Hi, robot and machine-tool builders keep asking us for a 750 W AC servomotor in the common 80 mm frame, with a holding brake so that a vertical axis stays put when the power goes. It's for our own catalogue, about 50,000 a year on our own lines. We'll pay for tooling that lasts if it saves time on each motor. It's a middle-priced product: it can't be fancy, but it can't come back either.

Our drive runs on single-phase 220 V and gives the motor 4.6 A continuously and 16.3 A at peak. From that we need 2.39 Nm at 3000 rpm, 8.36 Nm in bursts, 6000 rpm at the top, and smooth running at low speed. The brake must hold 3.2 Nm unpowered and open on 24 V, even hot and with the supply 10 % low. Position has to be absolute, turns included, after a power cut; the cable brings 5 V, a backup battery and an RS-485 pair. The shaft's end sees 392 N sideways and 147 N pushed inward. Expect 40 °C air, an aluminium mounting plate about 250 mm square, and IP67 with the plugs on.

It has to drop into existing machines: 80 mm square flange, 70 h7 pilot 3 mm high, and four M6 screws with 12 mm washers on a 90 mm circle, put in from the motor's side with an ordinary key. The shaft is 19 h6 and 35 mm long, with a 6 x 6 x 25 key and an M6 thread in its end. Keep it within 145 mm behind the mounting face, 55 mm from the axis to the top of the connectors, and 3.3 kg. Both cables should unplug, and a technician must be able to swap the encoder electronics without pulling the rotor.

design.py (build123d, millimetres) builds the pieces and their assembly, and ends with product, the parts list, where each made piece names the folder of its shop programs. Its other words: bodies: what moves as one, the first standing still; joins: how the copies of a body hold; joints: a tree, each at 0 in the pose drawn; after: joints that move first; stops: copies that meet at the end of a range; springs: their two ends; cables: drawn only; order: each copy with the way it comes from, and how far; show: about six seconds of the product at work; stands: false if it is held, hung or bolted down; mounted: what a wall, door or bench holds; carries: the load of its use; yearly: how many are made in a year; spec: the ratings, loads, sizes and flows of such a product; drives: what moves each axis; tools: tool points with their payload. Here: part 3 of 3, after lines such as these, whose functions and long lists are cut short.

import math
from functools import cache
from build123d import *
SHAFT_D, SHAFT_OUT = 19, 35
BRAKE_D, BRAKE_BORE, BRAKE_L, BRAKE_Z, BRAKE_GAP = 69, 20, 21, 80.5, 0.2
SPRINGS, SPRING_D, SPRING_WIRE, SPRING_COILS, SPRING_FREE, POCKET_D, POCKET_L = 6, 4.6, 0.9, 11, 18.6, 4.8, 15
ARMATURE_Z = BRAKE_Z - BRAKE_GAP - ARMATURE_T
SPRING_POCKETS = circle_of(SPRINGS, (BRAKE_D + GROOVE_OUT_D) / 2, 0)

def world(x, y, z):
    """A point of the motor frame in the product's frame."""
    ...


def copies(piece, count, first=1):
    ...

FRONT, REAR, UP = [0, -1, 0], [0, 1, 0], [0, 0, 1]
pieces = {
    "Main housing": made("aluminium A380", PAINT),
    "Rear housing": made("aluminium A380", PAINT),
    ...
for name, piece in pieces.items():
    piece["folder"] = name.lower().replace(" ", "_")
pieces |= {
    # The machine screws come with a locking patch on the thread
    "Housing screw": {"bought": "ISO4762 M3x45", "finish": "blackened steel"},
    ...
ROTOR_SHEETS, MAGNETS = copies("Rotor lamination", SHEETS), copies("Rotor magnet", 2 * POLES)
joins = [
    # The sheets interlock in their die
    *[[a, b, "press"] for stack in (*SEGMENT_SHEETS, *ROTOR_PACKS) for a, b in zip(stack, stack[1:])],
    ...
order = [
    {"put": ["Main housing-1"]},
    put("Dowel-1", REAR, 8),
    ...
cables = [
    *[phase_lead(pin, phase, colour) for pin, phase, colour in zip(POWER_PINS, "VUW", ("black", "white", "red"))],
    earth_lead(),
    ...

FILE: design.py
product = {
    "name": "AC servomotor, 80 mm, 750 W, with holding brake",
    "yearly": 50000,
    "pieces": pieces,
    "bodies": {
        "stator": ["Main housing-1"],
        # The brake's disc also floats along its spline, by a part of the air gap
        "rotor": ["Shaft-1", "Shaft key-1", "Hub key-1", "Brake hub-1", "Magnet band-1", "Front bearing inner-1", "Rear bearing inner-1", "Magnet holder-1", "Encoder magnet-1",
                  "Disc carrier-1", *copies("Brake lining", 2), *copies("Balance ring", 2), *copies("Magnet bed", 2), *ROTOR_SHEETS, *MAGNETS],
        "armature": ["Armature-1"],
    },
    "joins": joins,
    "joints": [
        {"name": "shaft", "type": "hinge", "on": "stator", "moves": "rotor", "at": world(0, 0, 0), "axis": FRONT, "after": {"brake": BRAKE_GAP}},
        {"name": "brake", "type": "slide", "on": "stator", "moves": "armature", "at": world(0, 0, ARMATURE_Z), "axis": REAR, "range": [0, BRAKE_GAP]},
    ],
    "stops": [{"joint": "brake", "at": 0, "between": ["Armature-1", "Brake lining-2"]}, {"joint": "brake", "at": BRAKE_GAP, "between": ["Armature-1", "Brake body-1"]}],
    "springs": [{"copy": f"Brake spring-{k + 1}", "from": ["stator", world(*p, BRAKE_Z + POCKET_L)], "to": ["armature", world(*p, BRAKE_Z - BRAKE_GAP)]}
                for k, p in enumerate(SPRING_POCKETS)],
    "drives": [{"joint": "shaft", "by": ["Stator coil-1", "Rotor magnet-1"], "rated": 2.39, "peak": 8.36, "speed": 36000, "brake": True}],
    "tools": [{"on": "Shaft-1", "at": world(0, 0, -SHAFT_OUT), "payload_kg": 40}],
    "cables": cables,
    "order": order,
    "show": [{"move": {"brake": BRAKE_GAP}, "seconds": 0.4}, {"move": {"shaft": 90}, "seconds": 0.8}, {"move": {"shaft": -90}, "seconds": 1},
             {"move": {"shaft": 1080}, "seconds": 3.4, "steady": True}, {"move": {"brake": 0}, "seconds": 0.4}],
    "stands": False,
    "mounted": ["Main housing-1"],
    "carries": [{"on": ["Shaft-1"], "newtons": 392}],
    "spec": {"grams": 2800, "volts": 220, "watts": 750, "ip": 67,
             "mates": [["Main housing-1", "PCD 90"], ["Shaft-1", "M6"]],
             "loads": [{"on": "Shaft-1", "newtons": 147, "way": REAR, "at": world(0, 0, -SHAFT_OUT)}, {"joint": "shaft", "newton_metres": 8.36}]},
}
